We photograph crops and building plots for small landowners, and our field staff work alone from farm tracks.
We need a hand-launched electric mapping glider that one person can carry, throw and recover.

1. Volume: 60 aircraft a year.
2. Mass ready to fly: 2.72 kg, for a one-handed throw.
3. Payload: up to 0.45 kg. Our usual camera is a compact, 84 x 52 x 21 mm, looking straight down. Its 32 mm lens stands out by 9 mm. It has a 1/4-20 tripod thread and a mini-USB release. Power button, card and cell must be reachable with the camera fitted.
4. Endurance: 45 minutes at about 55 km/h.
5. Supply: our field chargers serve 11.1 V lithium packs. Motor rating: 400 W.
6. Strength: gusts and pull-ups to 5 g at full payload.
7. It flies a programmed route by itself, and a person can take over by hobby radio.
8. It lands on a 100 m strip of rough grass, without a runway, and flies again the same day.
9. Assembled span at most 2.7 m, to pass our store's door. No packed piece longer than 1.5 m. One person makes it ready in 15 minutes with hand tools.
10. Dry weather, 0 to 35 °C, standing in full sun.
11. Making cost: aim for 2,500 euros each, without the camera.
12. The maker is a small aircraft-model and equipment firm. It has turning, welding, sheet forming, printing in several plastics, laser cutting, routing, milling and wire bending. Its suppliers offer castings, injection mouldings, laminates, extrusions, pressed parts, circuit boards and the usual hobby and industrial components.

The designer's answer:

**What the throw and the 5 g pull ask**

1. *Design mass.* The pieces add up to an estimated 2.97 kg with a 0.12 kg camera. At full payload that is 2.97 - 0.12 + 0.45 = 3.30 kg. I size the structure at 3.4 kg, not at the 2.72 kg target. At 5 g the wing lifts 3.4 x 5 x 9.81 = 167 N.

2. *Wing area.* The wing has 0.44 m2 and spans about 2,445 mm. At a lift coefficient of 1.2 it stalls at √(2 x 33.4 / (1.225 x 0.44 x 1.2)) = 10 m/s. A throw gives about 9 m/s, and the motor adds the rest. A 1.8 m wing of the same mean chord would stall near 12 m/s, so it would sink for longer close to the ground. It loses.

3. *Where the wing parts.* Two halves would put the joint where the bending is greatest: 83 N x 0.53 m = 44 N m. Three panels put the joints 542 mm out, where 39 N x 0.27 m leaves 11 N m.
   - The centre spar is one carbon tube, 13 mm outside and 11.1 mm inside. Its section modulus is 101 mm3, so it sees about 440 MPa. Good tube takes 600 MPa or more lengthwise.
   - Each joiner is a 10 x 1.5 mm 6061-T6 tube bent by 5°. At 75 mm3 it sees about 145 MPa, against a yield near 240 MPa.
   - Beyond the 260 mm outer spars, 21 N x 0.175 m = 3.7 N m is left. The ABS skins alone would see about 5.5 MPa, and warming by 25 K can leave them only 1.3 MPa. So two carbon strips of 10 x 0.5 mm, one under each skin and 16 mm apart, take over. They add 2 x 5 x 8.1² = 656 mm4 x 120 GPa = 79 N m2, and the skins, 8.9 mm from the middle, see 3.7 x 0.0089 / 79 x 2,200 = 0.9 MPa. The strips overlap the spar by 113 mm and slant back by 11° with the leading edge. They end 60 mm before the tip piece, where 0.2 N m puts about 0.8 MPa into the skins.

**Landing on the belly**

4. *Motor in the nose.* A pusher behind the wing would protect the propeller. It would also turn beside the thrower's hand and move mass aft. The nose shaft lies only 40 mm above the belly line, and the blades reach 101.5 mm, so a fixed propeller would strike the ground. The two blades therefore fold by 82°.

5. *T-tail and flaps.* The tailplane sits 275 mm up, clear of the grass. Two flaps go down 35° for the short strip. Fully down, a flap's outer end touches at about 5° of bank, before the wingtip at 6°. The autopilot must raise them before touchdown. Hoods 14.5 mm deep shield the wing linkages.

6. *Camera beside the pod.* In the belly, the lens would take the landing. The camera hangs under the left wing, 80 mm from the middle, in a box whose lens guard stands 2.4 mm past the lens. The price is a steady roll, which the ailerons must trim out. With the load centred under the lens, 92 mm out, it is 0.45 x 9.81 x 0.092 = 0.41 N m.

**A light shell that sixty a year can pay for**

7. *Formed ABS, not laminate.* Laid-up halves would be stiffer, but cost hours of handwork per aircraft. I form the fuselage in 1.2 mm ABS and the wing skins in 0.4 mm, and put stiffness only where it is needed. Injection tools can't be paid back over 60 aircraft, so the complicated fittings are printed in PA12.

8. *Boom.* Halfway along, and bent sideways, the ABS alone gives about 8,100 mm4 x 2.2 GPa = 18 N m2. A bought carbon tube inside, tapering from 20 to 14 mm with a 0.6 mm wall, adds about 1,040 mm4 x 100 GPa = 104 N m2.

9. *Pod frame.* The canopy leaves the pod open on top. Two 6 mm plywood longerons back its sills and run on under the wing, where the thrower grips. A 6 mm keel backs the belly's seam and ties formers to firewall.

10. *Wing filling.* Routed foam backs the skins. Its lightening bays are at most 15 mm wide, except over the pod, so that webs support the bottom skin.

**Forty-five minutes from 11.1 V**

11. *Packs.* With a lift-to-drag ratio of 12, drag is 33.4 / 12 = 2.8 N. At 15 m/s and half efficiency the motor takes 84 W, and I allow 7 W for electronics. Three 2,100 mAh packs hold 70 Wh; four-fifths of that lasts 37 minutes. Four hold 93 Wh and last 49. They lie two long and two high in parallel, each behind its own fuse.

12. *Drive.* A bought 400 W outrunner at 1,200 rpm/V turns 8 x 6 blades directly. At launch it should draw some 345 W and run at 13,300 rpm, needing 0.2 N m; it is rated for 0.2 and peaks at 0.23. A 3 g blade with its centre near 52 mm pulls 0.003 x 0.052 x 1,393² = 300 N. The yoke is 7075-T6: two eyes of 2.7 mm on a 3 mm pin see 300 / (3 x 5.4) = 19 MPa. The motor is clamped to an aluminium plate, because nylon would creep under its screws.

**Six surfaces, one kind of servo**

13. *Torque.* At 20 m/s, with a generous hinge coefficient of 0.5, the surfaces need and get:

| Surface | Needs, N m | Rated, N m |
|---|---|---|
| Flap | 0.12 | 0.31 |
| Aileron | 0.10 | 0.31 |
| Elevator | 0.08 | 0.32 |
| Rudder | 0.08 | 0.36 |

14. *Long rods.* The tail servos sit in the pod, because mass in the tail would need ballast in the nose. A stalled servo pushes 0.35 / 0.011 = 32 N. A 2 mm steel rod 650 mm long buckles at 3.5 N. Four guides in the boom leave it 130 mm free, which carries 88 N. A bellcrank turns the elevator's push upward.

15. *Electrics.* Servos and avionics have separate 5 V regulators, so that a stalled servo can't reset the autopilot. Six stalled servos draw 6 x 0.6 = 3.6 A from a 5 A regulator. The wing's servo leads and the camera's release share one 16-pin plug. Leads, aerial cable and pitot hose lie in loops, so the wing lifts 100 mm before anything is unplugged. An arming plug cuts the motor.

**How it is made**

- Fuselage, wing skins and canopy: formed sheet, trimmed by router.
- Formers, keel, longerons, centre ribs and rod guides: laser-cut plywood.
- Wing cores: routed foam.
- Flaps and ailerons: balsa strip cut to section; elevator and rudder: cedar strip cut to section; tailplane: milled cedar.
- Horns, tips, covers, motor mount and crank bracket: PA12 powder printing, with pin holes drilled.
- Collet, backplate and spinner: turned. Yoke and motor plate: milled. Firewall and bellcrank: laser-cut aluminium. Joiners and rudder rod: bent.
- Bought: motor, controller, blades, servos, packs, carbon tubes and strips, camera, radios, hinges and fasteners.

**How it goes together, and comes apart**

1. Notch floor, formers, keel, firewall and longerons together. Add the boom with its guides, elevator rod and bellcrank.
2. Thread in the rudder rod, add the fin post, and bond the two shell halves round the frame.
3. Hang the rudder, screw on the tailplane, pin its link and close the hatch.
4. Fit motor, controller and avionics.
5. Build the centre panel, plug it in, set its two front dowels and tighten two M5 nylon bolts.
6. Slide on the outer panels and tape their seams.
7. Fit propeller, packs and canopy.

For service, each wing servo comes out with its cover, and the left-hand hatch opens the bellcrank.

**Check against the brief**

- Volume, 60 a year: not shown. No injection tools are needed, but the hours per aircraft must be added up.
- Mass, 2.72 kg: missed. The estimate is 2.97 kg, still to be weighed. At full payload it is 3.30 - 2.72 = 0.58 kg over; the buyer has yet to say whether the limit holds there. Plywood, ABS and solid cedar are the price of cheap making. Flaps and ailerons are balsa, because cedar would add 0.09 kg. They lie some 110 mm behind the balance, so this moves it forward by only 0.09 x 110 / 2.97 = 3 mm. To shed the other 2.97 - 2.72 = 0.25 kg, the tail's cedar must become balsa too, and the fuselage's ABS, the plywood frame and the printed parts thinner. What each saves, and whether that is enough, has to be worked out, and it may cost toughness on landing. A lighter tail also shifts the balance forward, which must be worked out again.
- Payload, 0.45 kg: 5 g puts 22 N on four M2.5 screws; to be tested. Camera fit: met, 84 x 52 mm in 84.6 x 52.6 mm. Access: the box has windows for button, card and cell, but their places must be checked on the buyer's camera.
- Endurance, 45 minutes: about 49 calculated; to be tested, since drag is an estimate. The sum still lacks the climb, of which 1.5 minutes at 345 W use up the margin.
- 11.1 V and 400 W: met, with 3S packs and a motor rated for 12.6 V x 32 A = 403 W.
- 5 g: spar and joiners have margin on paper. The lift acts about 78 mm behind the front dowels' seat and the bolts sit 177 mm behind it, so each bolt carries 167 x 78 / 177 / 2 = 37 N, or 2.6 MPa. Beyond the 260 mm outer spars the carbon strips carry most of the bending. The ABS skins see 0.9 MPa there, and warming by 25 K can leave them 6 - 4.7 = 1.3 MPa for it, and stronger warming less. Both figures are estimates, so the whole wing is to be tested. Over the centre spar the top skin sees up to 440 / 120,000 x 13.2 / 6.5 x 2,200 = 16 MPa; whether its foam keeps it from buckling has to be worked out.
- Programmed flight and takeover: equipment fitted; to be tested.
- Grass landing in 100 m: to be tested. It depends on the flaps rising in time. Approach and slide are still to be calculated. Flying again the same day: not shown; repeated landings must be tried.
- Span: met, about 2,445 of 2,700 mm. Longest packed piece: met, about 1,275 of 1,500 mm, the centre panel with its joiners.
- Ready in 15 minutes: to be tested.
- Weather: to be tested. The nose is open for cooling, and nothing is sealed against rain. Warming by 25 K can put 25 x 0.000085 x 2,200 = 4.7 MPa into held ABS skins, close to their estimated buckling stress of 6 MPa. Bonded at 20 °C, they reach it at 52 °C, which full sun in 35 °C air can bring. If the skins get that warm, their bays must be narrower.
- Cost, 2,500 euros: not costed. Parts and hours must be priced before release. Formed sheet, laser-cut plywood, printed fittings and hobby servos serve it.

I haven't yet drawn the balsa tail or the thinner parts into the model that follows. They hold up its release, because one person has to throw it.

design.py (build123d, millimetres) builds the pieces and their assembly, and ends with product, the parts list, where each made piece names the folder of its shop programs. Its other words: bodies: what moves as one, the first standing still; joins: how the copies of a body hold; joints: a tree, each at 0 in the pose drawn; stops: copies that meet at the end of a range; loops: pins that close a linkage; cables: drawn only; order: each copy with the way it comes from, and how far; show: about six seconds of the product at work; yearly: how many are made in a year; spec: the ratings, loads, sizes and flows of such a product; drives: what moves each axis; tools: tool points with their payload; balances: it walks, flies, swims or balances. Part 1 of 5:

FILE: design.py
"""Hand-launched electric mapping glider. X runs along the span (the left wing is +X), Y aft from the wing's leading edge, Z up from the belly."""
import math
from bisect import bisect
from functools import cache
from itertools import accumulate

from build123d import *


# ---- Fuselage
POD = [  # y, belly, top, half width, fullness of the upper half (2 is an ellipse)
    (-264, 17, 63, 21, 2.7), (-200, 7, 72, 25.5, 2.6), (-150, 2, 79, 28, 2.4), (-90, 0, 85, 29.5, 2.2), (-25, 0, 87.5, 29.5, 2),
    (25, 0, 87, 29, 2), (100, 2, 85, 28.5, 2.6), (160, 10, 81, 25.5, 2.7), (210, 22, 70.5, 20.5, 2.7), (260, 30, 69.5, 17, 2.6),
    (380, 34.5, 69, 13.5, 2.5), (540, 40.5, 69, 10.5, 2.5), (660, 45, 69, 9, 2.5), (811, 48, 68, 8.5, 2.5),
]
BELLY_FULLNESS = 2.7
NOSE_Y, STERN_Y = -256, 803
SHELL_WALL = 1.2
SEAM = 0.09  # half of the glue line between two formed halves
BOND = 0.14  # glue line between the frame and the shell
RELIEF = 0.4  # room for the glue's fillet between a former's shoulders
INNER = SHELL_WALL + BOND
DRAFT = 2
FIN_FOOT, FIN_HEAD = (58, 645, 7), (278, 749, 6.5)  # z, leading edge, half thickness
FIN_TOP, FIN_POST_HALF = 269, 5.5
CANOPY_SILL = [(-196, 76), (-187, 65.5), (-170, 57.5), (-145, 53), (-105, 52.5), (-65, 57.5), (-30, 65.5), (-1, 74)]  # y, z
CANOPY_WALL, CANOPY_GAP = 0.85, 0.3
SADDLE_END = 222
SCOOP_Y, SCOOP_L, SCOOP_W, SCOOP_H, SCOOP_WALL = -252, 20, 22, 5, 1
INLET_X, INLET_Y, INLET_D = 6, (-248, -241), 5  # under the scoop
VENT_Y, VENT_Z, VENT_W, VENT_H, VENT_PITCH = 133, 28, 5, 18, 12  # cooling air leaves by the servos' bay, behind the launcher's grip
ROD_EXIT_Y, ROD_EXIT_L, ROD_EXIT_W = 772, 45, 5
HATCH_AT, HATCH_OPENING, HATCH_R, HATCH_LAP, HATCH_T = (775, 70.5), (42, 35), 4, 2, 1  # over the bellcrank, on the left side
HATCH_SCREWS, HATCH_BOSS_X = [(759, 78), (780, 83)], (5, 8.6)  # y, z; the bosses' inner and outer faces
TRIM_R = 1.6  # inside corners that the router leaves

# ---- Frame in the pod and boom
PLY, THIN_PLY, TAB_PLAY = 3, 2, 0.1
FIREWALL_T, FIREWALL_AIR = 4, (26, 16)
LEAD_NOTCH_X, LEAD_NOTCH_H, GUARD_T, GUARD_L = 12, 15, 1.3, 7.3  # the motor's leads and their plugs pass the firewall on the left, in a rubber lining
KEEL_T, KEEL_H, KEEL_LAP, KEEL_GAP = 6, 5.5, 3.5, 0.25  # it backs the belly's seam, and each former is notched onto it
KEEL_POSTS, KEEL_POST_L = (-119, -51, 12, 97), 7  # under the floor
LONGERON_Z, LONGERON_T = 46, 6  # backs the canopy's sill against a blow on the nose, and the wall where the launcher grips it
LONGERON_BOND = 0.2  # at its top edge; thickened epoxy fills the wedge below, where the wall leans away
LONGERON_INSIDE = [(-252, 13.5), (-212, 18.3), (-170, 18.5), (-125, 21.3), (-50, 21.3), (-32, 23)]  # y, half width left free; it runs on straight to the mid former
STOP_Y, PACK_STOP, STOP_PAD_T = -221, (26, 40), 6  # ahead of the packs
LEDGE, LEDGE_Z = [(-206, 65.8), (-203, 65.8), (-192, 67.8)], 63.5  # carries the canopy's tongue, and leaves the packs 4 to swell
FLOOR_Z = 12.5
FLOOR_EDGE = [(-200, 13.5), (-170, 18), (-120, 21)]  # y, half width
FLOOR_REAR_HALF, FLOOR_TAB_W, BEARER_Y = 19.5, 12, -162
FLOOR_WINDOWS = [(-178, 14), (-85, 60), (55, 70)]  # y, length
FLOOR_WINDOW_W = 18
MAIN_FORMER_Y, MAIN_FORMER_T, MAIN_FORMER_LINTEL = -7, 6, 63
LINTEL_NOTCH_X, LINTEL_NOTCH_D = 13, 9
CROWN_Z, CROWN_BEVEL = 80, 30  # leads the canopy's rib in
MID_FORMER_Y, REAR_FORMER_Y = 107, 156
TRAY_Z, TRAY_HALF, TRAY_TAB_X, TRAY_TAB_W = 41, (25.5, 23.8), 14, 8
NUT_PLATE_T, NUT_PLATE_L = 6, 33
BOOM_Y, BOOM_D, BOOM_WALL, BOOM_Z = (189, 739), (20, 14), 0.6, 56.5
BOOM_FORMER_Y, GUIDE_Y = (BOOM_Y[0], 280, 470), (230, 360, 490, 620)  # round the tube and inside it; each wedges on its taper
POST_T = 4
MAGNET_D, MAGNET_T, MAGNET_Z = 8, 3, 69.5
CANOPY_RIB_Z, CANOPY_RIB_HALF = (63.5, 72.5), 9
TONGUE_T, TONGUE_H, TONGUE_Y = 6, 3, (-203, -191, -172)  # tip, step, root

# ---- Wing. Heights count from its flat underside
WING_Z = 70
CHORD, HINGE_Y = 210, 165
WEDGE_ANGLE, WEDGE_APEX = 10, 217  # the rear of the upper side is one plane from tip to tip
WING_THICK, CREST, WEDGE_START, FLAT_START = 21, 66, 135, 26  # aerofoil at the root
SPLIT_NOSE, SPLIT_TAIL = 4, 0.5  # heights of the plane where the skins meet
TOP_SKIN, BOTTOM_SKIN = 0.4, 0.4
CENTRE_HALF, PANEL_X, DIHEDRAL = 538, 542, 5
PANEL = [(0, 0), (424, 51), (620, 127)]  # along the outer panel, leading edge
FLAP_START, AILERON_END, END_GAP, HINGE_GAP = 44, 430, 1.5, 0.6
FLAP_BEVEL, AILERON_BEVEL, NOSE_LAND = 42, 20, 0.7
TAPE_W, TAPE_T = 19, 0.1
TIP = [  # along the panel, height, lean, leading edge, trailing edge
    (620.1, 0, 0, 127, 210), (644, 0.5, 3, 135, 210.5), (663, 3.5, 18, 148, 212), (676, 11, 42, 169, 215),
    (683.5, 23, 68, 196, 221), (686, 34, 82, 220, 227),
]

# ---- Inside the wing
CORE_GLUE = 0.1
CORE_TOP, CORE_BOTTOM = TOP_SKIN + CORE_GLUE, BOTTOM_SKIN + CORE_GLUE
BLOCK_GLUE = 0.19  # thickened epoxy
BLOCK_TOP, BLOCK_BOTTOM = TOP_SKIN + BLOCK_GLUE, BOTTOM_SKIN + BLOCK_GLUE
RIB_TOP, RIB_BOTTOM = 1, 0.75  # ribs lie so far inside the outer form
CORE_NOSE, CORE_REAR, CORE_TIP_REAR = 4, 164, 192
NOSE_STRIP_CORNERS, NOSE_STRIP_PLAY = (0.8, 1.8, CORE_NOSE - CORE_GLUE), 1.5  # behind the leading edge; at each end
NOSE_STRIP_TOP, SWEPT_STRIP_TOP, NOSE_STRIP_BOTTOM = (0.7, 0.6, 0.5), (0.65, 0.55, 0.5), (0.7, 0.7, 0.55)  # their corners lie so far inside the outer form
CENTRE_RIB_X, CENTRE_RIB_T, KEYHOLE_W = 17, 4, 8
ROOF, LEAST_BAY_H = 1.5, 3  # bays lighten the dense foam from below, and their roofs back the top skin
BAY_L, BAY_W, BAY_WEB, BAY_LAND, BAY_R = 108, 15, 3, 5, 4.5  # no bay is wider, so the webs between them back the bottom skin; lands part their ends
BAY_NOSE, MIDDLE_BAY = 12, (30, (80, 140))  # solid foam behind the leading edge; the room for leads and hose over the pod
CENTRE_BAYS = [(BAY_NOSE, 24), (27, 41), (44, 59), (80, 94), (97, 111), (114, 125), (143, 158)]  # along the chord
OUTER_BAYS = {  # a field along the chord: its stretches along the panel, each filled with bays side by side
    (BAY_NOSE, 60): [(8, 118), (125, 220)], (45, 60): [(225, 268)], (80, 125): [(8, 87), (92, 170)], (80, 141): [(232, 268)],
    (BAY_NOSE, 141): [(273, 346), (351, 421), (426, 468), (473, 503), (508, 533)], (112, 141): [(538, 560)], (155, 186): [(436, 520), (525, 610)],
}
CHANNEL_Y, CHANNEL_W, CHANNEL_H, LEAD_WINDOW_Z = 135, 10, 9, (2.6, 9.6)
SPAR_Y, SPAR_Z, SPAR_D, SPAR_BORE, OUTER_SPAR_L = 70, 7.8, 13, 11.1, 260  # carbon tubes have their bores at the upper limit
REAR_SPAR_Y, REAR_SPAR_Z, REAR_SPAR_D, GROOVE_PLAY = 148, 3.7, 5, 0.2
SPAR_STRIP, SPAR_STRIP_AT, SPAR_STRIP_LEAN = (418, 10, 0.5), (355, 98), 11  # one under each skin of an outer panel; they take over the bending where the outer spar ends
SOCKET_D, SOCKET_WALL, SOCKET_L = 11, 0.45, 100  # telescopic brass tube
JOINER_D, JOINER_WALL, JOINER_R, JOINER_LEG = 10, 1.5, 40, 96
PIN_D, PIN_L, PIN_PROUD, PIN_SEAT_D = 3, 24, 10, 3.4
DOWEL_D, DOWEL_L, DOWEL_X, DOWEL_Z = 4, 50, 6.5, 7.5
DOWEL_BLOCK_Y, DOWEL_BLOCK_L, DOWEL_BLOCK_T = 16, 30, 12
BOLT_X, BOLT_Y, BOLT_SEAT, BOLT_HOLE_D, BOLT_RECESS_D = 9, 173, 4.2, 5.3, 9.5
BOLT_HEAD = (8.5, 3.3)  # ISO 1207 M5 cheese head
BOLT_BLOCK_END = 192
RAIL_W, RAIL_T = 14, 6
PANEL_PLUG = (14, 8, 3)  # three-pin servo plug, 2.54 pitch
PANEL_PLUG_Z = 4.5
LEAD_PLUG, LEAD_PLUG_AT, LINER_NOTCH = (9, 3.5, 6.5), (-16.5, 15.25), (8, 2)  # on a servo's cover; the notch's width and sill
SADDLE_PLUG, SADDLE_PLUG_Y, SADDLE_FLANGE, SADDLE_SCREW_X, SADDLE_SCREW_HOLE = (20, 6, 7), 103, (31, 8, 2), 12.8, 2.2
SADDLE_PLATE_Y, SADDLE_PLATE_T, SADDLE_TAB_L = (80, 120), 4, 16  # between the centre ribs and tabbed into them; it carries the socket and the hose's coupling
SADDLE_WINDOW, SADDLE_WINDOW_Y = (35, 28), 96  # in the bottom skin, so that flange and nut tighten on the plywood
SEAM_TAPE_Y = (30, 160)

# ---- Tail
TAIL_Z, TAIL_T = 275, 6
TAIL_NOSE, TAIL_KINK, TAIL_TIP_X, TAIL_END = 744, (228, 768), 268, 840
ELEVATOR_Y, ELEVATOR_RAKE, ELEVATOR_BEVEL = 806, 19, 22
TAIL_SCREW_Y, TAIL_PIN_Y, TAIL_PIN_L = 777, 761, 12
TAIL_WASHER, TAIL_RECESS = (16, 4.3, 1.2), (16.5, 0.8)  # clamps the wood, and is painted with it
TAIL_BUSH = (8, 4.3, 5)  # stops the washer when the wood is squeezed by 0.2
INSERT_D, INSERT_L = 5, 8
TOP_BLOCK_HALF, TOP_BLOCK_Y, TOP_BLOCK_Z = (7, 18), (750, 783), 256  # it widens from the fin to the tailplane's seat
RUDDER_Y, RUDDER_END, RUDDER_T, RUDDER_BEVEL = 804.7, 860, 11, 30
RUDDER_Z, RUDDER_RAKE = (50, 256), 7
RUDDER_HINGE_Z, HINGE_POINT_D, HINGE_POINT_L = (76, 156, 236), 3, (7, 16)
EDGE_T = 1.2  # trailing edge of elevator and rudder

# ---- Servos and linkages
SERVO_L, SERVO_W, SERVO_UP, SERVO_DOWN, SERVO_AXIS = 30, 12, 7, 19, 6.5  # 12 mm mini servo; heights from the ears' underside
SERVO_EARS, SERVO_EAR_T, SERVO_HOLES, SERVO_LEAD_Z = 40, 2, 35, -15
TAPPING_HOLE, TAPPING_PILOT, TAPPING_BOSS = 2.4, 1.7, 5.4  # for 2.2 screws
SERVO_MID = SERVO_AXIS - SERVO_L / 2
ARM_Z, ARM_T, WING_ARM, TAIL_ARM = 12, 2, 14, 11
WING_SERVO_Y, WING_SERVO_Z = 112, SERVO_W / 2
LINER_X, LINER_Y, LINER_H, LINER_WALL, LINER_R, SERVO_PLAY = (-39, 13), (-32, 20), 6, 1.5, 4, 0.3
SERVO_ROOM, SERVO_LUG = 12.5, (6, 5.8, 10)  # height of a servo's pocket; the lugs that its ears are screwed to
FOAM_T, FOAM_FITTED, CAMERA_PAD = 3, 2, (48, 14)  # the camera's pad is squeezed by a third
COVER_T, COVER_LAP = 1.2, 2
SKID_Y, SKID_H, SKID_SLOT, SKID_SLOT_Y = (-28, -8), 14.5, 6.6, -13.5  # a hood over arm and clevis, which meets the ground before they and the horn do
TAIL_SERVO_X, TAIL_SERVO_Y = 15, 124.5
ROD_D, ROD_THREAD, CLEVIS_L, CLEVIS_W, CLEVIS_H, CLEVIS_PIN, KNURL_BITE, HORN_HOLE = 2, 7, 20, 5.4, 4.6, 1.5, 0.06, 1.55
DRILL_STOCK = 0.03  # a pin's hole is printed so much smaller, and cleared with a drill
CLIP_Y, CLIP_T = (12.5, 15.5), 0.3  # the jaws of the elevator link's spring pin
ROD_THREADED = ROD_THREAD + 3  # leaves room for a lock nut
ROD_END = CLEVIS_L - ROD_THREAD  # from a pin or ball to the rod's end
BALL_D, BALL_H = 4, 3
HORN_PEG_Y, HORN_PEG_D, HORN_PEG_L, HORN_FOOT = 181, 3, 3, (9, 14, 1.2)
RUDDER_HORN_X, RUDDER_PEG = -16, (821, 60)
ROD_KINK_Y, ROD_KINK_ANGLE, ROD_BEND_R = 756, 30, 9
CRANK_Y, CRANK_Z, CRANK_DOWN, CRANK_AFT, CRANK_T = 774, 71, 14, 16, 2
CRANK_PIN_D, CRANK_PIN_L, CRANK_PIN_CHAMFER = 2.97, 10, 0.3  # it runs free in the bush, whose bore closes when it is pressed in
PIVOT_HOLE, PIVOT_DEPTH = 3.05, 2.1
CRANK_BUSH, BUSH_PRESS, CRANK_BOSS_D, CRANK_FLOAT = (6, 3.02, 6), 0.02, 10, 0.15  # the long bush keeps the crank from cocking
BRACKET_Y, BRACKET_Z, BULKHEAD_T, BRACKET_SPIGOT = (745, 783), (62, 87), 5, (8, 5.5)  # the cheek; the spigot's length and slot
STRUT_Z, STRUT_W, STRUT_TENON = (50, 52.6), 5, 3  # from the bracket to the fin post
LEVER_Z, LEVER_T, LEVER_H, LEVER_NECK = 266, 5, 7, 4.5  # it is as thin as an arm only inside the clevis
LEVER_FOOT_Y, LEVER_FOOT, LEVER_SCREW_X, LEVER_PLATE, LEVER_BOSS_Z = 821, (20, 20, 2), 6.5, (20, 9, 1.5), 8

# ---- Drive. The propeller's own z points forward from the motor plate's face
SHAFT_Z, MOUNT_Y, PROP_TURN = 40, -318, 21
MOTOR_PLATE_D, MOTOR_PLATE_T, MOTOR_SEAT = 35, 2, 4.5  # the motor is screwed to aluminium, and no nylon lies under its screws
CROSS_W, CROSS_R, CROSS_PLAY = 7, 4, 0.2  # the plate's raised cross, which reaches through the mount's web to the motor
SHAFT_HOLE_D, AIR_HOLE_D, AIR_HOLE_R = 10, 5, 11.5
MOUNT = [(18.6, -MOTOR_PLATE_T), (21.3, -12), (23.3, -32), (23, -62)]  # radius, z
MOUNT_BORE, MOUNT_FLANGE, MOUNT_SCREW, MOUNT_SLOT, MOUNT_EAR_D = 38, 6, (13.2, 16.1), 6.6, 7.2
MOUNT_SLEEVE, MOUNT_WASHER = (3.5, 2.7, 5.9), (6, 2.7, 0.5)  # the screws tighten on brass, not on the nylon
MOUNT_WINDOWS = [(-13, 14, 9), (-44, 12, 9)]  # z, length, width
DUCT_WAY, DUCT, DUCT_WALL, DUCT_BEND = [(15.2, -6), (21.3, -13), (21.3, -53.5), (16.2, -68)], (3.6, 10.6), 1.1, 10  # x, z: shuts the leads off from the motor's bell
DUCT_MOUTH_Z, DUCT_SLIT = (-5, -13), 3  # the plugs come out by the mouth, and each lead is pressed in through the slit
MOTOR_D, MOTOR_L, MOTOR_BASE_L, MOTOR_STATOR_D, MOTOR_TUBE_D, SHAFT_D, SHAFT_L = 35, 48, 9, 28, 13, 5, 18
MOTOR_HOLES = [(9.5, 0), (-9.5, 0), (0, 12.5), (0, -12.5)]  # M3, in pairs 19 and 25 apart
MOTOR_SCREW_HOLE, MOTOR_SCREW_HEAD = 3.3, 6.72  # ISO 10642
MOTOR_BEARING, MOTOR_BEARING_Z = (11, 5), (-5, -42)  # 685 ball bearings
COLLET_Z, COLLET_CONE, COLLET_D, COLLET_BORE_Z, COLLET_SLIT = (1.5, 31), (10.4, 9.5), 8, 16, (0.8, 11)
BACKPLATE_Z, BACKPLATE_HUB_D, SPIGOT_D = (2, 4, 6), 14, 32
YOKE_Z, YOKE_T, YOKE_W, FORK_PLAY = 12, 8, 13.8, 0.2
COLLET_WASHER, COLLET_NUT = (16, 8.4, 1.6), (13, 4)  # two thin nuts lock each other
BLADE_PIN_X, BLADE_ROOT_W, BLADE_SHANK, BLADE_PIN_D, BLADE_PLAY, BLADE_FOLD = 25, 8, 8, 3, 0.1, 82
SHOULDER_L, SHOULDER_PLAY, SHOULDER_HEAD, SHOULDER_THREAD = 14, 0.03, (5, 2), (2, 4)  # a blade's pin slips in, and its nut tightens on the shoulder, not on the fork
BLADE = [(39, 13, 3.4), (48, 17.5, 2.6), (60, 19.5, 2.1), (73, 18.5, 1.8), (86, 15, 1.4), (96, 10, 1), (101.5, 4.5, 0.6)]  # radius, chord, thickness
BLADE_PITCH, BLADE_EDGE = 152, 0.2  # 8 x 6 inches; the trailing edge
SPINNER = [(17.5, 4), (17, 12), (15.3, 20), (12.4, 28), (8.8, 35), (4.2, 40)]  # radius, z
SPINNER_ENDS = [(-0.02, 1), (-1.2, 1)]  # the outline's direction at rim and nose
SPINNER_INSIDE = [(16.05, 4), (16.05, 7), (13.3, 20), (9, 31.3)]
SPINNER_SEAT = 34.5

PACK = (34, 102, 22)
PACK_Y, PACK_LUG, STRAP_Y, STRAP_W, STRAP_T = (-161, -58.5), (3, 10, 7), (-140, -35), 20, 1
ESC, ESC_X, ESC_Y = (7.4, 50, 25), 22.8, -80  # it hangs in the left wall under the longeron, clear of the packs
SINK, SINK_BASE, SINK_FINS, SINK_FIN = (38, 16), 2.5, 6, (3, 1)  # its heat sink stands out in the propeller's wash
HUB, HUB_X, HUB_Y, PACK_PLUG, PACK_PLUG_PITCH = (16, 46, 8), 6, -84, (5, 10, 7), 11
PLUG_NOSE, PLUG_GRIP = 5, 0.04
ARMING_Y, ARMING_Z, ARMING_FACE, ARMING_X = -245, 36, (8, 16), (-9, -23.5, -35)
ARMING_SEAT, ARMING_SEAT_AT = (7, 14), (-15, 36)  # x, z on the firewall
SWITCH_Y, SWITCH_Z, SWITCH_X, SWITCH_LEAN, SWITCH_CUTOUT, SWITCH_BEZEL, SWITCH_DEPTH = 11, 58.5, -27.5, 14, (13.5, 8.5), (15, 10.5), 6  # it leans with the wall

STACK_Y, STACK, STACK_HOLES, STACK_R = 55, (40, 100), (32, 92), 4
PAD, PAD_PITCH = (10, 14, 5), (28, 64)
BOARD_T, SHORT_SPACER, LONG_SPACER, BOARD_HOLE = 1.6, 3, 12, 2.7
SERVO_PLUG, SERVO_PLUG_Y, SERVO_PLUG_PITCH, SERVO_KEY = (2.4, 7.6, 16.5), 37, 2.54, (1, 0.7)  # eight Futaba J plugs on their headers, on the servo board; the key is beside the pulse's pin
SHROUD_H, SHROUD_WALL, SHROUD_PLAY = 10, 1, 0.15
POWER_PLUG, LINK_PLUG, RADIO_PLUG, COAX_PLUG = (7.4, 5.8, 9.8), (4.3, 18.3, 7.3), (4.3, 8.3, 7.3), (3, 3, 2.5)  # JST XH, JST GH and U.FL, mated
POWER_PLUG_AT, LINK_PLUG_AT = (-12, 0), (15.5, 8)  # on the servo board; the link has the same place and pin order on both boards
RADIO_PLUG_AT, COAX_AT, AIRSPEED_AT = [(15.5, -33), (15.5, -19)], (16, 34), (-12, 17)  # on the autopilot
SENSOR, SENSOR_SPAN, SENSOR_PITCH, BARBS, BARB_L = (12, 12, 9.4), 17.5, 2.54, [(-3, 4), (3, 7)], 4  # NXP case 1351; the barbs' y and z
MODEM, MODEM_AT, RECEIVER, RECEIVER_AT = (20, 36, 8), (8, -24), (12, 30, 7), (-10.5, -24)  # on the servo board
PLATE, PLATE_Y, PLATE_T, PLATE_PAD = (74, 66), 126, 0.3, (60, 34, 1)
AERIAL, AERIAL_Y, COAX_HOLE_Y, COAX_HOLE_D = (26, 26, 10), -2, 151, 6
COAX_EXIT_Y, COAX_WELL_D, COAX_COUPLING, COAX_COUPLING_AT = 149, 12, (4, 14, 4), (13, 128)  # the lead and its plug drop straight through the wing
CAMERA, CAMERA_AT, LENS_D, LENS_L, LENS_X = (84, 52, 21), (80, 69), 32, 9, 12
BOX_WALL, BOX_PLAY, BOX_SCREWS, BOX_FLANGE_T, TRIPOD_X = 1.4, 0.3, (44, 70), 2, -20  # 1/4-20 tripod thread
BUTTON_WINDOW, DOOR_WINDOW = (-22, 24, 14), (14, 44, 15)  # x, length, height: the power button in front, the door of card and cell behind
CAMERA_PLUG, CAMERA_PLUG_Y = (6, 10, 12), 10  # mini-USB, at the camera's outer end
PITOT_X, PITOT_Y, PITOT_Z, PITOT_D, PYLON_Y = 170, (22, 74), -14, 3, (44, 68)
HOSE_D, HOSE_SLOT_Y, HOSE_NOTCH_Y, HOSE_NOTCH, LEAD_HOLE_D, CAMERA_LEAD_AT = 3, 101, 120, (10, 26), 4, (150, 131.5)
HOSE_COUPLING_AT, COUPLING_D, COUPLING_HEAD, COUPLING_SHANK, COUPLING_BARB, COUPLING_NUT = (-11.5, 86), 4, (5.5, 6.5), 7.5, (2.6, 1.5), (7, 2)  # M4; the head's width and height; the barbs' outside and bore
HOSE_CLIP_AT, HOSE_CLIP_BASE, HOSE_CLIP_W, HOSE_CLIP_WALL = (-11.5, 38), (8, 8, 1), 3, 0.8  # on the autopilot: a pull on the hose ends here, and not at the sensor
AERIAL_GROMMET, SKIN_GROMMET, CAMERA_GROMMET = (COAX_HOLE_D, 4, 1.5, 9, 1.5), (COAX_HOLE_D, 4, 0.5, 9, 1.5), (LEAD_HOLE_D, 2.5, 1, 6.5, 1.2)  # hole, bore, panel, flange and its thickness

# ---- Places that follow from the sizes
FLOOR_TOP = FLOOR_Z + PLY
ESC_Z = LONGERON_Z - BOND - ESC[2]
SADDLE_PLATE_TOP, COUPLING_BARB_Z = CORE_BOTTOM + SADDLE_PLATE_T, COUPLING_HEAD[1] - COUPLING_HEAD[0] / 2
FLAP_L, AILERON_L = CENTRE_HALF - FLAP_START - 2 * END_GAP, AILERON_END - END_GAP
FLAP_X, AILERON_X = (CENTRE_HALF + FLAP_START) / 2, AILERON_L / 2
LINK_Z = WING_SERVO_Z - WING_ARM
WING_HINGE_Y, TAIL_HINGE_Y = HINGE_Y + HINGE_GAP / 2, ELEVATOR_Y + HINGE_GAP / 2
ROD_X, ROD_Z = TAIL_SERVO_X - TAIL_ARM, TRAY_Z + PLY + ARM_Z
FRONT_BALL, REAR_BALL = Vector(ROD_X, TAIL_SERVO_Y, ROD_Z + ARM_T / 2 + BALL_H), Vector(ROD_X, CRANK_Y, CRANK_Z - CRANK_DOWN)
LEVER_Y = CRANK_Y + CRANK_AFT
BLADE_PIN_Z = YOKE_Z + YOKE_T / 2
FORK_W, FORK_FLOOR = BLADE_ROOT_W + 2 * FORK_PLAY, YOKE_T / 2 + BLADE_PLAY  # the floor counts from the blade's pin
STACK_TRAY_Z = FLOOR_TOP + PAD[2]
PILOT_Z = STACK_TRAY_Z + THIN_PLY + SHORT_SPACER
SERVO_BOARD_Z = PILOT_Z + BOARD_T + LONG_SPACER
LINER_SIZE, LINER_MID = (LINER_X[1] - LINER_X[0], LINER_Y[1] - LINER_Y[0]), (sum(LINER_X) / 2, sum(LINER_Y) / 2)
SERVO_PLUGS = [((k - 3.5) * SERVO_PLUG_PITCH, SERVO_PLUG_Y) for k in range(8)]
CAMERA_MID = FOAM_FITTED + CAMERA[2] / 2  # under the wing
JOINER_X = PANEL_X - SPAR_Z * math.tan(math.radians(DIHEDRAL / 2))  # where the spars' axes cross
HUB_SOCKETS = [Pos(-HUB[0] / 2, (k - 1.5) * PACK_PLUG_PITCH, HUB[2] / 2) * Rot(0, -90, 0) for k in range(4)]
BOX_DEPTH = FOAM_FITTED + CAMERA[2] + BOX_WALL
ON_FLOOR = (Align.CENTER, Align.CENTER, Align.MIN)
UNDER = (Align.CENTER, Align.CENTER, Align.MAX)


# ---------------------------------------------------------------- Outer forms

def tan(degrees):
    return math.tan(math.radians(degrees))


def on_bezier(poles, t):
    while len(poles) > 1:
        poles = [a + (b - a) * t for a, b in zip(poles, poles[1:])]
    return poles[0]


def corners(pitch):
    """Four places about the origin."""
    return [(i * pitch[0] / 2, j * pitch[1] / 2) for j in (-1, 1) for i in (-1, 1)]


def opening_faces(openings):
    """Openings are (x, y, length, width, corner radius)."""
    with BuildSketch() as sketch:
        for x, y, length, width, radius in openings:
            with Locations((x, y)):
                if length == width == 2 * radius:
                    Circle(radius)
                elif min(length, width) == 2 * radius:
                    SlotOverall(max(length, width), 2 * radius, rotation=90 * (width > length))
                else:
                    RectangleRounded(length, width, radius)
    return sketch.sketch


@cache
def pod_row(y):
    """Belly, top, half width and fullness at y, on curves through POD that never overshoot."""
    k = min(max(bisect([row[0] for row in POD], y) - 1, 0), len(POD) - 2)
    step = POD[k + 1][0] - POD[k][0]
    t, row = (y - POD[k][0]) / step, []
    for column in (1, 2, 3, 4):
        rates = [(b[column] - a[column]) / (b[0] - a[0]) for a, b in zip(POD, POD[1:])]
        slopes = [rates[0], *(2 * p * q / (p + q) if p * q > 0 else 0 for p, q in zip(rates, rates[1:])), rates[-1]]
        row.append((1 + 2 * t) * (1 - t) ** 2 * POD[k][column] + t * (1 - t) ** 2 * step * slopes[k]
                   + t * t * (3 - 2 * t) * POD[k + 1][column] + t * t * (t - 1) * step * slopes[k + 1])
    return row


def pod_point(y, angle, inset=0):
    """(x, z) on the pod's section, at an angle from the top toward +X. The halves lean in from the seam by their draft."""
    belly, top, half, fullness = pod_row(y)
    across, up = math.sin(math.radians(angle)), math.cos(math.radians(angle))
    power = 2 / (fullness if up > 0 else BELLY_FULLNESS)
    x = (half - inset) * math.copysign(abs(across) ** power, across)
    high = (top - belly) / 2 - inset - abs(x) * tan(DRAFT)
    return x, (top + belly) / 2 + high * math.copysign(abs(up) ** power, up)


def pod_points(y, inset, start, end, count, relief=0):
    """Points at even steps along the section, from one angle to another. relief: further in at the top, the sides and the belly."""
    fine = [pod_point(y, angle, inset + relief * math.cos(math.radians(2 * angle)) ** 4) for angle in [start + (end - start) * k / 600 for k in range(601)]]
    run = [0, *accumulate(math.dist(a, b) for a, b in zip(fine, fine[1:]))]
    points = [fine[0]]
    for k in range(1, count):
        i = bisect(run, s := run[-1] * k / count) - 1
        points.append(tuple(a + (b - a) * (s - run[i]) / (run[i + 1] - run[i]) for a, b in zip(fine[i], fine[i + 1])))
    return points + [fine[-1]]


def pod_outline(y, inset=INNER, relief=RELIEF):
    """A former's outline, with its height along Y. It bears on the shell at four shoulders."""
    left = Edge.make_spline([(x, z, 0) for x, z in pod_points(y, inset, 0, 180, 24, relief)][::-1])
    return Face(Wire([left, left.mirror(Plane.YZ)]))


@cache
def pod(inset=0, start=0, end=180, front=POD[0][0], rear=POD[-1][0]):
    """The pod and boom between two angles, closed by a flat face: the left half, or from -90 to 90 the upper half."""
    count, wires = max(round((rear - front) / 27), 3), []
    for k in range(count + 1):
        y = front + (rear - front) * k / count
        points = [Vector(x, y, z) for x, z in pod_points(y, inset, start, end, 14)]
        wires.append(Wire([Edge.make_spline(points, parameters=list(range(15))), Edge.make_line(points[-1], points[0])]))
    return Solid.make_loft(wires)


@cache
def fin(inset=0):
    """The left half of the fin."""
    wires = []
    for z, nose, thick in (FIN_FOOT, FIN_HEAD):
        nose, rear = nose + 0.4 * inset, POD[-1][0] - 2
        chord = rear - nose
        flank = Edge.make_bezier((-0.5, nose), (0.85 * thick, nose + 0.02 * chord), (1.2 * thick, nose + 0.3 * chord), (1.05 * thick, nose + 0.6 * chord), (FIN_POST_HALF, rear))
        outline = Wire([flank, *Wire.make_polygon([(FIN_POST_HALF, rear), (-0.5, rear), (-0.5, nose)], close=False).edges()])
        wires.append(outline.moved(Pos(-inset, 0, z)))
    return Solid.make_loft(wires, ruled=True)


def between(x=(-2000, 2000), y=(-2000, 2000), z=(-2000, 2000)):
    """A block between the given limits."""
    (x0, x1), (y0, y1), (z0, z1) = sorted(x), sorted(y), sorted(z)
    return Solid.make_box(x1 - x0, y1 - y0, z1 - z0, Plane((x0, y0, z0)))


def wedge_top(y):
    return (WEDGE_APEX - y) * tan(WEDGE_ANGLE)


def split_height(y):
    return SPLIT_NOSE + (SPLIT_TAIL - SPLIT_NOSE) * y / CHORD


def foil_poles(nose, top=0, bottom=0):
    """Bezier poles (y, z) of the aerofoil that starts at y = nose: up to the crest, on to the wedge, and under the nose. top, bottom: how far inside the skin."""
    s, y0, z0 = (WEDGE_APEX - nose) / WEDGE_APEX, nose + max(top, bottom), split_height(nose)
    crest, wedge, lead = (nose + CREST * s, WING_THICK * s - top), nose + WEDGE_START * s, nose + (WEDGE_START - 23) * s
    return ([(y0, z0), (y0 + 0.7 * s, 13 * s - 0.6 * top), (nose + 32 * s, crest[1]), crest],
            [crest, (crest[0] + 26 * s, crest[1]), (lead, wedge_top(lead) - top), (wedge, wedge_top(wedge) - top)],
            [(y0, z0), (y0 + 0.25 * s, 1.2 * s + 0.6 * bottom), (nose + 8 * s, bottom), (nose + FLAT_START * s, bottom)])


def foil(x, nose, top=0, bottom=0, rear=CHORD):
    """The aerofoil's outline at x."""
    poles = [[(x, *p) for p in curve] for curve in foil_poles(nose, top, bottom)]
    aft = Wire.make_polygon([poles[1][-1], (x, rear, wedge_top(rear) - top), (x, rear, bottom), poles[2][-1]], close=False)
    return Wire([*(Edge.make_bezier(*curve) for curve in poles), *aft.edges()])


def panel_nose(x):
    (x0, y0), (x1, y1) = PANEL[:2] if x < PANEL[1][0] else PANEL[1:]
    return y0 + (y1 - y0) * (x - x0) / (x1 - x0)


def wing_form(outer, x0, x1, top=0, bottom=0, rear=CHORD):
    """A stretch of the centre panel or of the left outer panel."""
    stations = [x0, *([PANEL[1][0]] if outer and x0 < PANEL[1][0] < x1 else []), x1]
    return Solid.make_loft([foil(x, panel_nose(x) if outer else 0, top, bottom, rear) for x in stations], ruled=True)


def hinge_cutouts(outer, grow=0):
    """The room behind the hinge line that flaps or aileron take, with draft on its walls."""
    cutouts = []
    for x0, x1 in [(-50, AILERON_END)] if outer else [(FLAP_START, CENTRE_HALF + 50), (-CENTRE_HALF - 50, -FLAP_START)]:
        wires = []
        for z in (-5, 15):
            g = grow + (z - wedge_top(HINGE_Y)) * tan(DRAFT)
            wires.append(Wire.make_polygon([(x0 - g, HINGE_Y - g, z), (x1 + g, HINGE_Y - g, z), (x1 + g, CHORD + 20, z), (x0 - g, CHORD + 20, z)]))
        cutouts.append(Solid.make_loft(wires, ruled=True))
    return cutouts


def foil_face(top, bottom, rear):
    """The root aerofoil lying flat, with its chord along X."""
    return Plane.YZ.to_local_coords(Face(foil(0, 0, top, bottom, rear)))


SPLIT_ANGLE = math.degrees(math.atan((SPLIT_NOSE - SPLIT_TAIL) / CHORD))
SPLIT = Pos(0, 0, SPLIT_NOSE) * Rot(-SPLIT_ANGLE, 0, 0)  # the skins' own frame: they meet at its z = 0


def skin_outside(outer, past=0):
    x0, x1 = (PANEL[0][0], PANEL[-1][0]) if outer else (-CENTRE_HALF, CENTRE_HALF)
    return wing_form(outer, x0 - past, x1 + past).cut(*hinge_cutouts(outer))


@cache
def skin(outer, upper):
    """An upper or lower skin before its openings are cut, in the skins' frame."""
    x0, x1 = (PANEL[0][0], PANEL[-1][0]) if outer else (-CENTRE_HALF, CENTRE_HALF)
    wall = TOP_SKIN if upper else BOTTOM_SKIN
    room = wing_form(outer, x0 - 2, x1 + 2, TOP_SKIN, BOTTOM_SKIN, CHORD - wall).cut(*hinge_cutouts(outer, wall))
    shell = skin_outside(outer).cut(room).moved(SPLIT.inverse())
    return shell & between(z=(SEAM, 50) if upper else (-50, -SEAM))


def sill_profile(gap, canopy):
    """Side view of what is cut from the fuselage for canopy and wing; or, moved up by gap, of what is left as the canopy."""
    sill = [Vector(0, y, z + gap) for y, z in CANOPY_SILL]
    if canopy:
        rise = foil_poles(0, -gap, -gap)[0]
        edge = Edge.make_bezier(sill[-1], *[(0, y, WING_Z + z) for y, z in rise[1:]])
        rest = [edge @ 1, (0, CREST, 120)]
    else:
        edge = Edge.make_bezier(sill[-1], (0, 1, WING_Z + 0.6), (0, 8, WING_Z - SEAM), (0, FLAT_START, WING_Z - SEAM))
        rest = [edge @ 1, (0, SADDLE_END, WING_Z - SEAM), (0, SADDLE_END, 120)]
    return Face(Wire([Edge.make_spline(sill), edge, *Wire.make_polygon([*rest, (0, sill[0].Y, 120), sill[0]], close=False).edges()]))


# ---------------------------------------------------------------- Fuselage and canopy

def shell_openings(side):
    """Windows in a fuselage half, as (y, z, length, height, corner radius). side: 1 left, -1 right."""
    windows = [(VENT_Y + k * VENT_PITCH, VENT_Z, VENT_W, VENT_H, VENT_W / 2) for k in (-1, 0, 1)]
    if side > 0:
        return windows + [(*HATCH_AT, *HATCH_OPENING, HATCH_R), (ESC_Y, ESC_Z + ESC[2] / 2, *(v + 2 * TAB_PLAY for v in SINK), TRIM_R)]
    return windows + [(ROD_EXIT_Y, ROD_Z, ROD_EXIT_L, ROD_EXIT_W, ROD_EXIT_W / 2),
                      (ARMING_Y, ARMING_Z, *(v + 2 * TAB_PLAY for v in ARMING_FACE), TRIM_R),
                      (SWITCH_Y, SWITCH_Z - SHELL_WALL / 2 * tan(SWITCH_LEAN), *(v + 2 * TAB_PLAY for v in SWITCH_CUTOUT), TRIM_R)]


@cache
def shell():
    """The left half as it leaves the mould, trimmed for canopy, wing and air inlet."""
    with BuildPart() as half:
        add(pod())
        add(fin())
        add(between((SEAM, 50), (NOSE_Y + 0.1, STERN_Y), (-5, FIN_TOP)), mode=Mode.INTERSECT)
        add(pod(SHELL_WALL), mode=Mode.SUBTRACT)
        add(fin(SHELL_WALL), mode=Mode.SUBTRACT)
        extrude(sill_profile(0, False), amount=50, both=True, mode=Mode.SUBTRACT)
        with Locations(*[(INLET_X, y, SHAFT_Z + 15) for y in INLET_Y]):
            Cylinder(INLET_D / 2, 30, align=ON_FLOOR, mode=Mode.SUBTRACT)
    return half.part


def fuselage(side):
    windows = Plane.YZ * opening_faces(shell_openings(side))
    with BuildPart() as half:
        add(shell())
        extrude(windows, amount=50, dir=(1, 0, 0), mode=Mode.SUBTRACT)
        if side < 0:
            mirror(about=Plane.YZ, mode=Mode.REPLACE)
    return half.part


def make_fuselage_left():
    return fuselage(1)


def make_fuselage_right():
    return fuselage(-1)


def make_crank_hatch():  # gives a hand the bellcrank, its ball link and the link's spring pin, and carries the crank's pin on the left
    inner, outer = HATCH_BOSS_X
    outside, inside = ([pod(-gap, front=BOOM_Y[1]), fin(-gap)] for gap in (SEAM + HATCH_T, SEAM))
    with BuildPart() as hatch:
        add(outside)
        add(inside, mode=Mode.SUBTRACT)
        with BuildSketch(Plane.YZ.offset(CRANK_T)):
            with Locations(HATCH_AT):
                RectangleRounded(*(v + 2 * HATCH_LAP for v in HATCH_OPENING), HATCH_R + HATCH_LAP)
        extrude(amount=2 * outer, mode=Mode.INTERSECT)
        with Locations(*[Pos(outer, y, z) * Rot(0, 90, 0) for y, z in HATCH_SCREWS]):
            Cylinder(TAPPING_BOSS / 2, outer - inner, align=UNDER)
            Hole(TAPPING_HOLE / 2)
        with Locations(Pos(CRANK_BUSH[2] / 2 + CRANK_FLOAT, CRANK_Y, CRANK_Z) * Rot(0, -90, 0)):
            Cylinder(CRANK_BUSH[0] / 2 + 0.5, 4, align=UNDER)
            Hole((PIVOT_HOLE - DRILL_STOCK) / 2, PIVOT_DEPTH)
    return hatch.part


def canopy_form(inset=0):
    return pod(inset, -90, 90, CANOPY_SILL[0][0] - 8, FLAT_START + 14)


def make_canopy():
    with BuildPart() as canopy:
        add(canopy_form())
        extrude(sill_profile(CANOPY_GAP, True), amount=50, both=True, mode=Mode.INTERSECT)
        add(canopy_form(CANOPY_WALL), mode=Mode.SUBTRACT)
    return canopy.part


CANOPY_RIB_Y = MAIN_FORMER_Y - CANOPY_GAP - PLY


def make_canopy_rib():
    with BuildPart() as rib:
        with BuildSketch():
            add(pod_outline(CANOPY_RIB_Y + PLY, CANOPY_WALL + BOND, 0))
            with Locations((0, CANOPY_RIB_Z[1])):
                Rectangle(60, 30, align=(Align.CENTER, Align.MIN), mode=Mode.INTERSECT)
                Trapezoid(2 * CANOPY_RIB_HALF, CANOPY_RIB_Z[1] - CANOPY_RIB_Z[0], 75, rotation=180, align=(Align.CENTER, Align.MIN))
            with Locations((0, MAGNET_Z)):
                Circle(MAGNET_D / 2 + TAB_PLAY / 2, mode=Mode.SUBTRACT)
        extrude(amount=PLY)
    return rib.part


def make_canopy_tongue():  # hooks under the deck
    tip, step, root = TONGUE_Y
    deck, hood = INNER + 0.15, CANOPY_WALL + BOND + 0.2
    top = [(y, pod_row(y)[1] - depth) for y, depth in ((tip, deck + 0.5), (tip + 3, deck), (step, deck), (step + 1, hood), (root, hood))]
    with BuildPart() as tongue:
        with BuildSketch():
            Polygon((tip, top[0][1] - TONGUE_H + 0.5), (step + 2, top[2][1] - TONGUE_H - 0.5), (root, top[-1][1] - TONGUE_H), *top[::-1], align=None)
        extrude(amount=TONGUE_T)
    return tongue.part


def make_air_scoop():
    deck = pod_row(SCOOP_Y)[1] - 3
    with BuildPart() as scoop:
        for wall, mode in ((0, Mode.ADD), (SCOOP_WALL, Mode.SUBTRACT)):
            for along, wide, high in ((-wall, 1, 1), (SCOOP_L / 2, 0.92, 1.02), (SCOOP_L - wall, 0.6, 0.8)):
                with BuildSketch(Plane.XZ.offset(-SCOOP_Y - along)):
                    with Locations((0, deck)):
                        Ellipse(wide * SCOOP_W / 2 - wall, high * (SCOOP_H + 3) - wall)
            loft(mode=mode)
        add(pod(-SEAM, -90, 90, POD[0][0], POD[1][0]), mode=Mode.SUBTRACT)
    return scoop.part


# ---------------------------------------------------------------- Frame. Formers are drawn flat, with their height along Y

def keel_z(y, top=0):
    """The keel's edge against the belly, or against the nose's deck."""
    if top:
        return pod_row(y)[1] - INNER - KEEL_GAP
    return max(pod_row(y)[0], pod_row(y - 1.5)[0]) + INNER + KEEL_GAP  # further in where the nose rises steeply


def lap_z(y, thickness, top=0):
    """Where the notches of the keel and of the former at y meet."""
    return keel_z(y + thickness / 2, top) + KEEL_LAP * (-1 if top else 1)


def keel_notch(y, thickness):
    with BuildSketch() as notch:
        Rectangle(KEEL_T + 2 * TAB_PLAY, 2 * lap_z(y, thickness))
    return notch.sketch


def make_keel():  # drawn from the side. Its bow frames the nose, holds the firewall and backs the packs' stop
    stations, bow = range(NOSE_Y, BOOM_Y[0] + PLY + 1, 8), STOP_Y - KEEL_POST_L
    deck = [(y, keel_z(y, 1)) for y in range(NOSE_Y, LEDGE[0][0] + 1, 10)]
    corner = (Align.MIN, Align.MIN)
    with BuildPart() as keel:
        with BuildSketch():
            with BuildLine():
                low, high = (Spline(*[(y, keel_z(y) + rise) for y in stations]) for rise in (0, KEEL_H))
                Line(low @ 0, high @ 0)
                Line(low @ 1, high @ 1)
            make_face()
            Polygon((STOP_Y, keel_z(bow) + 1), (STOP_Y, LEDGE_Z), (LEDGE[-1][0], LEDGE_Z), *LEDGE[::-1], *deck[::-1],
                    *[(y, keel_z(y, 1) - KEEL_H) for y in (NOSE_Y, bow)], (bow, keel_z(bow) + 1), align=None)
            for y, z in ((STOP_Y, FLOOR_TOP), (FLOOR_EDGE[0][0] - TAB_PLAY, FLOOR_Z)):  # the packs and the floor
                with Locations((y, z)):
                    Rectangle(MID_FORMER_Y - y, PLY, align=corner, mode=Mode.SUBTRACT)
            for y in KEEL_POSTS:
                with Locations((y, FLOOR_Z)):
                    Rectangle(KEEL_POST_L, FLOOR_Z - keel_z(y) - 1, align=(Align.CENTER, Align.MAX))
            for y, thickness in ((BEARER_Y, PLY), (MAIN_FORMER_Y, MAIN_FORMER_T), (MID_FORMER_Y, PLY), (REAR_FORMER_Y, PLY), (BOOM_Y[0], PLY)):
                with Locations((y - TAB_PLAY, lap_z(y, thickness))):
                    Rectangle(thickness + 2 * TAB_PLAY, KEEL_LAP, align=corner, mode=Mode.SUBTRACT)
            with Locations((NOSE_Y, lap_z(NOSE_Y, FIREWALL_T))):
                Rectangle(FIREWALL_T, lap_z(NOSE_Y, FIREWALL_T, 1) - lap_z(NOSE_Y, FIREWALL_T), align=corner, mode=Mode.SUBTRACT)
        extrude(amount=KEEL_T)
    return keel.part


def longeron_edge(y):
    """The wall's inside at the longeron's top."""
    return max(x for x, z in (pod_point(y, angle / 10, SHELL_WALL + LONGERON_BOND) for angle in range(900)) if z >= LONGERON_Z + LONGERON_T)


def make_longeron():  # drawn from above, for the left side. It runs from the firewall through the main former into the mid former
    front, rear, count = LONGERON_INSIDE[0][0], MID_FORMER_Y + PLY, 24
    inside = [(x, y) for y, x in (*LONGERON_INSIDE, (rear, LONGERON_INSIDE[-1][1]))]
    with BuildPart() as longeron:
        with BuildSketch():
            with BuildLine():
                wall = Spline(*[(longeron_edge(y), y) for y in (front + (rear - front) * k / count for k in range(count + 1))])
                Polyline(wall @ 0, *inside, wall @ 1)
            make_face()
        extrude(amount=LONGERON_T, dir=(0, 0, 1))
    return longeron.part


def longeron_notches():
    with BuildSketch() as notches:
        with Locations((LONGERON_INSIDE[-1][1] - TAB_PLAY, LONGERON_Z + LONGERON_T / 2)):
            Rectangle(2 * LONGERON_T, LONGERON_T + 2 * TAB_PLAY, align=(Align.MIN, Align.CENTER))
        mirror(about=Plane.YZ)
    return notches.sketch


def make_pack_stop():
    return pad(*PACK_STOP, PLY)


def make_stop_pad():
    return pad(*PACK_STOP, STOP_PAD_T)


MOUNT_HOLES = corners([2 * v for v in MOUNT_SCREW])


def make_firewall():  # aluminium, tapped M2.5 for the motor mount
    with BuildPart() as firewall:
        with BuildSketch():
            add(pod_outline(NOSE_Y - 0.5).moved(Pos(0, 0.2)))  # clear of the belly, which rises steeply here
            add(keel_notch(NOSE_Y, FIREWALL_T), mode=Mode.SUBTRACT)
            with Locations((0, lap_z(NOSE_Y, FIREWALL_T, 1))):
                Rectangle(KEEL_T + 2 * TAB_PLAY, 2 * KEEL_LAP, align=(Align.CENTER, Align.MIN), mode=Mode.SUBTRACT)
            with Locations((0, SHAFT_Z)):
                SlotOverall(*FIREWALL_AIR, rotation=90, mode=Mode.SUBTRACT)
                with Locations(*MOUNT_HOLES):
                    Circle(1.25, mode=Mode.SUBTRACT)
            with Locations((LEAD_NOTCH_X, SHAFT_Z)):
                RectangleRounded(3 * GUARD_L, LEAD_NOTCH_H, 2, align=(Align.MIN, Align.CENTER), mode=Mode.SUBTRACT)
        extrude(amount=FIREWALL_T)
    return firewall.part


def make_arming_seat():  # carries the plug's push and pull to the firewall
    return pad(*ARMING_SEAT, PLY)


def make_floor():
    edge = [*FLOOR_EDGE, (MAIN_FORMER_Y - TAB_PLAY, FLOOR_EDGE[-1][1]), (MAIN_FORMER_Y - TAB_PLAY, FLOOR_REAR_HALF), (MID_FORMER_Y, FLOOR_REAR_HALF),
            (MID_FORMER_Y, FLOOR_TAB_W / 2), (MID_FORMER_Y + PLY, FLOOR_TAB_W / 2)]
    with BuildPart() as floor:
        with BuildSketch():
            Polygon(*[(x, y) for y, x in edge], *[(-x, y) for y, x in edge[::-1]], align=None)
            for y, length in FLOOR_WINDOWS:
                with Locations((0, y)):
                    RectangleRounded(FLOOR_WINDOW_W, length, 5, mode=Mode.SUBTRACT)
            with Locations(*[(side * (PACK[0] / 2 + 5), y) for side in (-1, 1) for y in STRAP_Y]):
                Rectangle(10, STRAP_W + 1, mode=Mode.SUBTRACT)
            with Locations((0, BEARER_Y + PLY / 2)):
                Rectangle(FLOOR_TAB_W + 2 * TAB_PLAY, PLY + 2 * TAB_PLAY, mode=Mode.SUBTRACT)
        extrude(amount=PLY)
    return floor.part


def make_floor_bearer():
    with BuildPart() as bearer:
        with BuildSketch():
            add(pod_outline(BEARER_Y + PLY / 3))
            Rectangle(60, 2 * FLOOR_Z, mode=Mode.INTERSECT)
            with Locations((0, FLOOR_Z + PLY / 2)):
                Rectangle(FLOOR_TAB_W, PLY)
            add(keel_notch(BEARER_Y, PLY), mode=Mode.SUBTRACT)
        extrude(amount=PLY)
    return bearer.part

def main_former_blank():
    with BuildPart() as former:
        with BuildSketch():
            add(pod_outline(MAIN_FORMER_Y + MAIN_FORMER_T))
            with BuildSketch(mode=Mode.SUBTRACT) as opening:
                with Locations((0, FLOOR_Z)):
                    Rectangle(2 * (FLOOR_REAR_HALF + TAB_PLAY), MAIN_FORMER_LINTEL - FLOOR_Z, align=(Align.CENTER, Align.MIN))
                fillet(opening.vertices().group_by(Axis.Y)[-1], 6)
            with Locations((-LINTEL_NOTCH_X, MAIN_FORMER_LINTEL), (LINTEL_NOTCH_X, MAIN_FORMER_LINTEL)):
                Circle(LINTEL_NOTCH_D / 2, mode=Mode.SUBTRACT)  # leads pass over the packs
            add(keel_notch(MAIN_FORMER_Y, MAIN_FORMER_T), mode=Mode.SUBTRACT)
            add(longeron_notches(), mode=Mode.SUBTRACT)
            with Locations(*[(x, WING_Z + DOWEL_Z) for x in (-DOWEL_X, DOWEL_X)]):
                Circle(DOWEL_D / 2 + TAB_PLAY / 2, mode=Mode.SUBTRACT)
            with Locations((0, MAGNET_Z)):
                Circle(MAGNET_D / 2 + TAB_PLAY / 2, mode=Mode.SUBTRACT)
        extrude(amount=MAIN_FORMER_T)
    return former.part


def make_main_former():  # takes the wing's dowels and the canopy's magnet
    with BuildPart() as former:
        add(main_former_blank())
        split(bisect_by=Plane((0, CROWN_Z, MAIN_FORMER_T), z_dir=(0, -tan(CROWN_BEVEL), -1)))
    return former.part


def tray_former(y, top, notch, window):
    """A former at one end of the servo tray, open at the top for leads and rods. notch, window: width, height, z of the middle."""
    with BuildPart() as former:
        with BuildSketch():
            add(pod_outline(y + 2 * PLY / 3, relief=RELIEF / 2))
            Rectangle(60, 2 * top, mode=Mode.INTERSECT)
            add(keel_notch(y, PLY), mode=Mode.SUBTRACT)
            for width, height, z in (notch, window):
                with Locations((0, z)):
                    RectangleRounded(width, height, 4, mode=Mode.SUBTRACT)
            with Locations(*[(x, TRAY_Z + PLY / 2) for x in (-TRAY_TAB_X, TRAY_TAB_X)]):
                Rectangle(TRAY_TAB_W + 2 * TAB_PLAY, PLY + 2 * TAB_PLAY, mode=Mode.SUBTRACT)
            if y == MID_FORMER_Y:
                add(longeron_notches(), mode=Mode.SUBTRACT)
                with Locations((0, FLOOR_Z + PLY / 2)):
                    Rectangle(FLOOR_TAB_W + 2 * TAB_PLAY, PLY + 2 * TAB_PLAY, mode=Mode.SUBTRACT)
        extrude(amount=PLY)
    return former.part


def make_mid_former():
    return tray_former(MID_FORMER_Y, WING_Z - SEAM, (32, 44, WING_Z), (38, 15, 30))


def make_rear_former():
    return tray_former(REAR_FORMER_Y, WING_Z - NUT_PLATE_T, (20, 40, WING_Z), (26, 16, 29))


def make_servo_tray():
    front, rear, middle = MID_FORMER_Y + PLY, REAR_FORMER_Y, TAIL_SERVO_Y - SERVO_MID
    with BuildPart() as tray:
        with BuildSketch():
            Polygon((TRAY_HALF[0], front), (TRAY_HALF[1], rear), (-TRAY_HALF[1], rear), (-TRAY_HALF[0], front), align=None)
            with Locations(*[(x, y) for x in (-TRAY_TAB_X, TRAY_TAB_X) for y in (front - PLY / 2, rear + PLY / 2)]):
                Rectangle(TRAY_TAB_W, PLY)
            with Locations((-TAIL_SERVO_X, middle), (TAIL_SERVO_X, middle)):
                Rectangle(SERVO_W + 2 * SERVO_PLAY, SERVO_L + 2 * SERVO_PLAY, mode=Mode.SUBTRACT)
                with Locations((0, -SERVO_HOLES / 2), (0, SERVO_HOLES / 2)):
                    Circle(1.1, mode=Mode.SUBTRACT)
            with Locations((0, front)):
                RectangleRounded(12, 20, 3, mode=Mode.SUBTRACT)  # the servos' leads
        extrude(amount=PLY)
    return tray.part


def make_wing_nut_plate():  # lies under the inward lean of the pod's sides
    with BuildPart() as plate:
        Box(30, NUT_PLATE_L, NUT_PLATE_T, align=Align.MIN)
        add(pod(INNER).moved(Pos(0, -REAR_FORMER_Y, NUT_PLATE_T - WING_Z)), mode=Mode.INTERSECT)
        mirror(about=Plane.YZ)
        with Locations(*[(x, BOLT_Y - REAR_FORMER_Y, NUT_PLATE_T) for x in (-BOLT_X, BOLT_X)]):
            Hole(BLIND_NUT_M5[3] / 2)
        with Locations((0, 1, NUT_PLATE_T)):
            Hole(COAX_WELL_D / 2)  # the aerial's lower grommet passes as the wing slides off its dowels
    return plate.part


def boom_radius(y):
    return (BOOM_D[0] + (BOOM_D[1] - BOOM_D[0]) * (y - BOOM_Y[0]) / (BOOM_Y[1] - BOOM_Y[0])) / 2


def boom_former(y):
    with BuildPart() as former:
        with BuildSketch():
            add(pod_outline(y + PLY, relief=RELIEF / 8 if y == BOOM_Y[0] else RELIEF))  # at the first, the pod's taper leaves the glue its room
            with Locations((0, BOOM_Z)):
                Circle(boom_radius(y) + TAB_PLAY / 2, mode=Mode.SUBTRACT)
            if y == BOOM_Y[0]:  # under the wing, on the keel's end
                Rectangle(60, 2 * (WING_Z - SEAM), mode=Mode.INTERSECT)
                add(keel_notch(y, PLY), mode=Mode.SUBTRACT)
                with Locations((0, 35)):
                    RectangleRounded(22, 13, 5, mode=Mode.SUBTRACT)
        extrude(amount=PLY)
    return former.part


def make_first_boom_former():
    return boom_former(BOOM_FORMER_Y[0])


def make_second_boom_former():
    return boom_former(BOOM_FORMER_Y[1])


def make_third_boom_former():
    return boom_former(BOOM_FORMER_Y[2])


def rod_slots(y):
    share = (y - TAIL_SERVO_Y) / (CRANK_Y - TAIL_SERVO_Y)
    rudder_drift, elevator_drift = -2.4 * (1 - share) + 1.5 * share, 0.9 * (1 - share)  # sideways, at full travel
    elevator_z = FRONT_BALL.Z + (REAR_BALL.Z - FRONT_BALL.Z) * share
    with BuildSketch() as slots:
        for x, z, drift in ((-ROD_X, ROD_Z, rudder_drift), (ROD_X, elevator_z + 0.3 * share, elevator_drift)):
            with Locations((x + drift / 2, z)):
                SlotOverall(ROD_D + 1.2 + abs(drift), ROD_D + 1)
    return slots.sketch


def rod_guide(y):
    slots = rod_slots(y)
    with BuildPart() as guide:
        with BuildSketch():
            with Locations((0, BOOM_Z)):
                Circle(boom_radius(y + THIN_PLY) - BOOM_WALL - TAB_PLAY / 2)
            add(slots, mode=Mode.SUBTRACT)
        extrude(amount=THIN_PLY)
    return guide.part


def make_first_rod_guide():
    return rod_guide(GUIDE_Y[0])


def make_second_rod_guide():
    return rod_guide(GUIDE_Y[1])


def make_third_rod_guide():
    return rod_guide(GUIDE_Y[2])


def make_fourth_rod_guide():
    return rod_guide(GUIDE_Y[3])


def make_fin_post():
    with BuildPart() as post:
        with BuildSketch():
            add(pod_outline(STERN_Y))
            with Locations((0, FIN_FOOT[0])):
                Rectangle(2 * (FIN_POST_HALF - INNER + 0.2), RUDDER_Z[1] - FIN_FOOT[0], align=(Align.CENTER, Align.MIN))
            with Locations(*[(0, z) for z in RUDDER_HINGE_Z]):
                Circle(HINGE_POINT_D / 2 + TAB_PLAY / 2, mode=Mode.SUBTRACT)
            Rectangle(STRUT_TENON + 2 * TAB_PLAY, 2 * (STRUT_Z[1] + TAB_PLAY), mode=Mode.SUBTRACT)
        extrude(amount=POST_T)
    return post.part
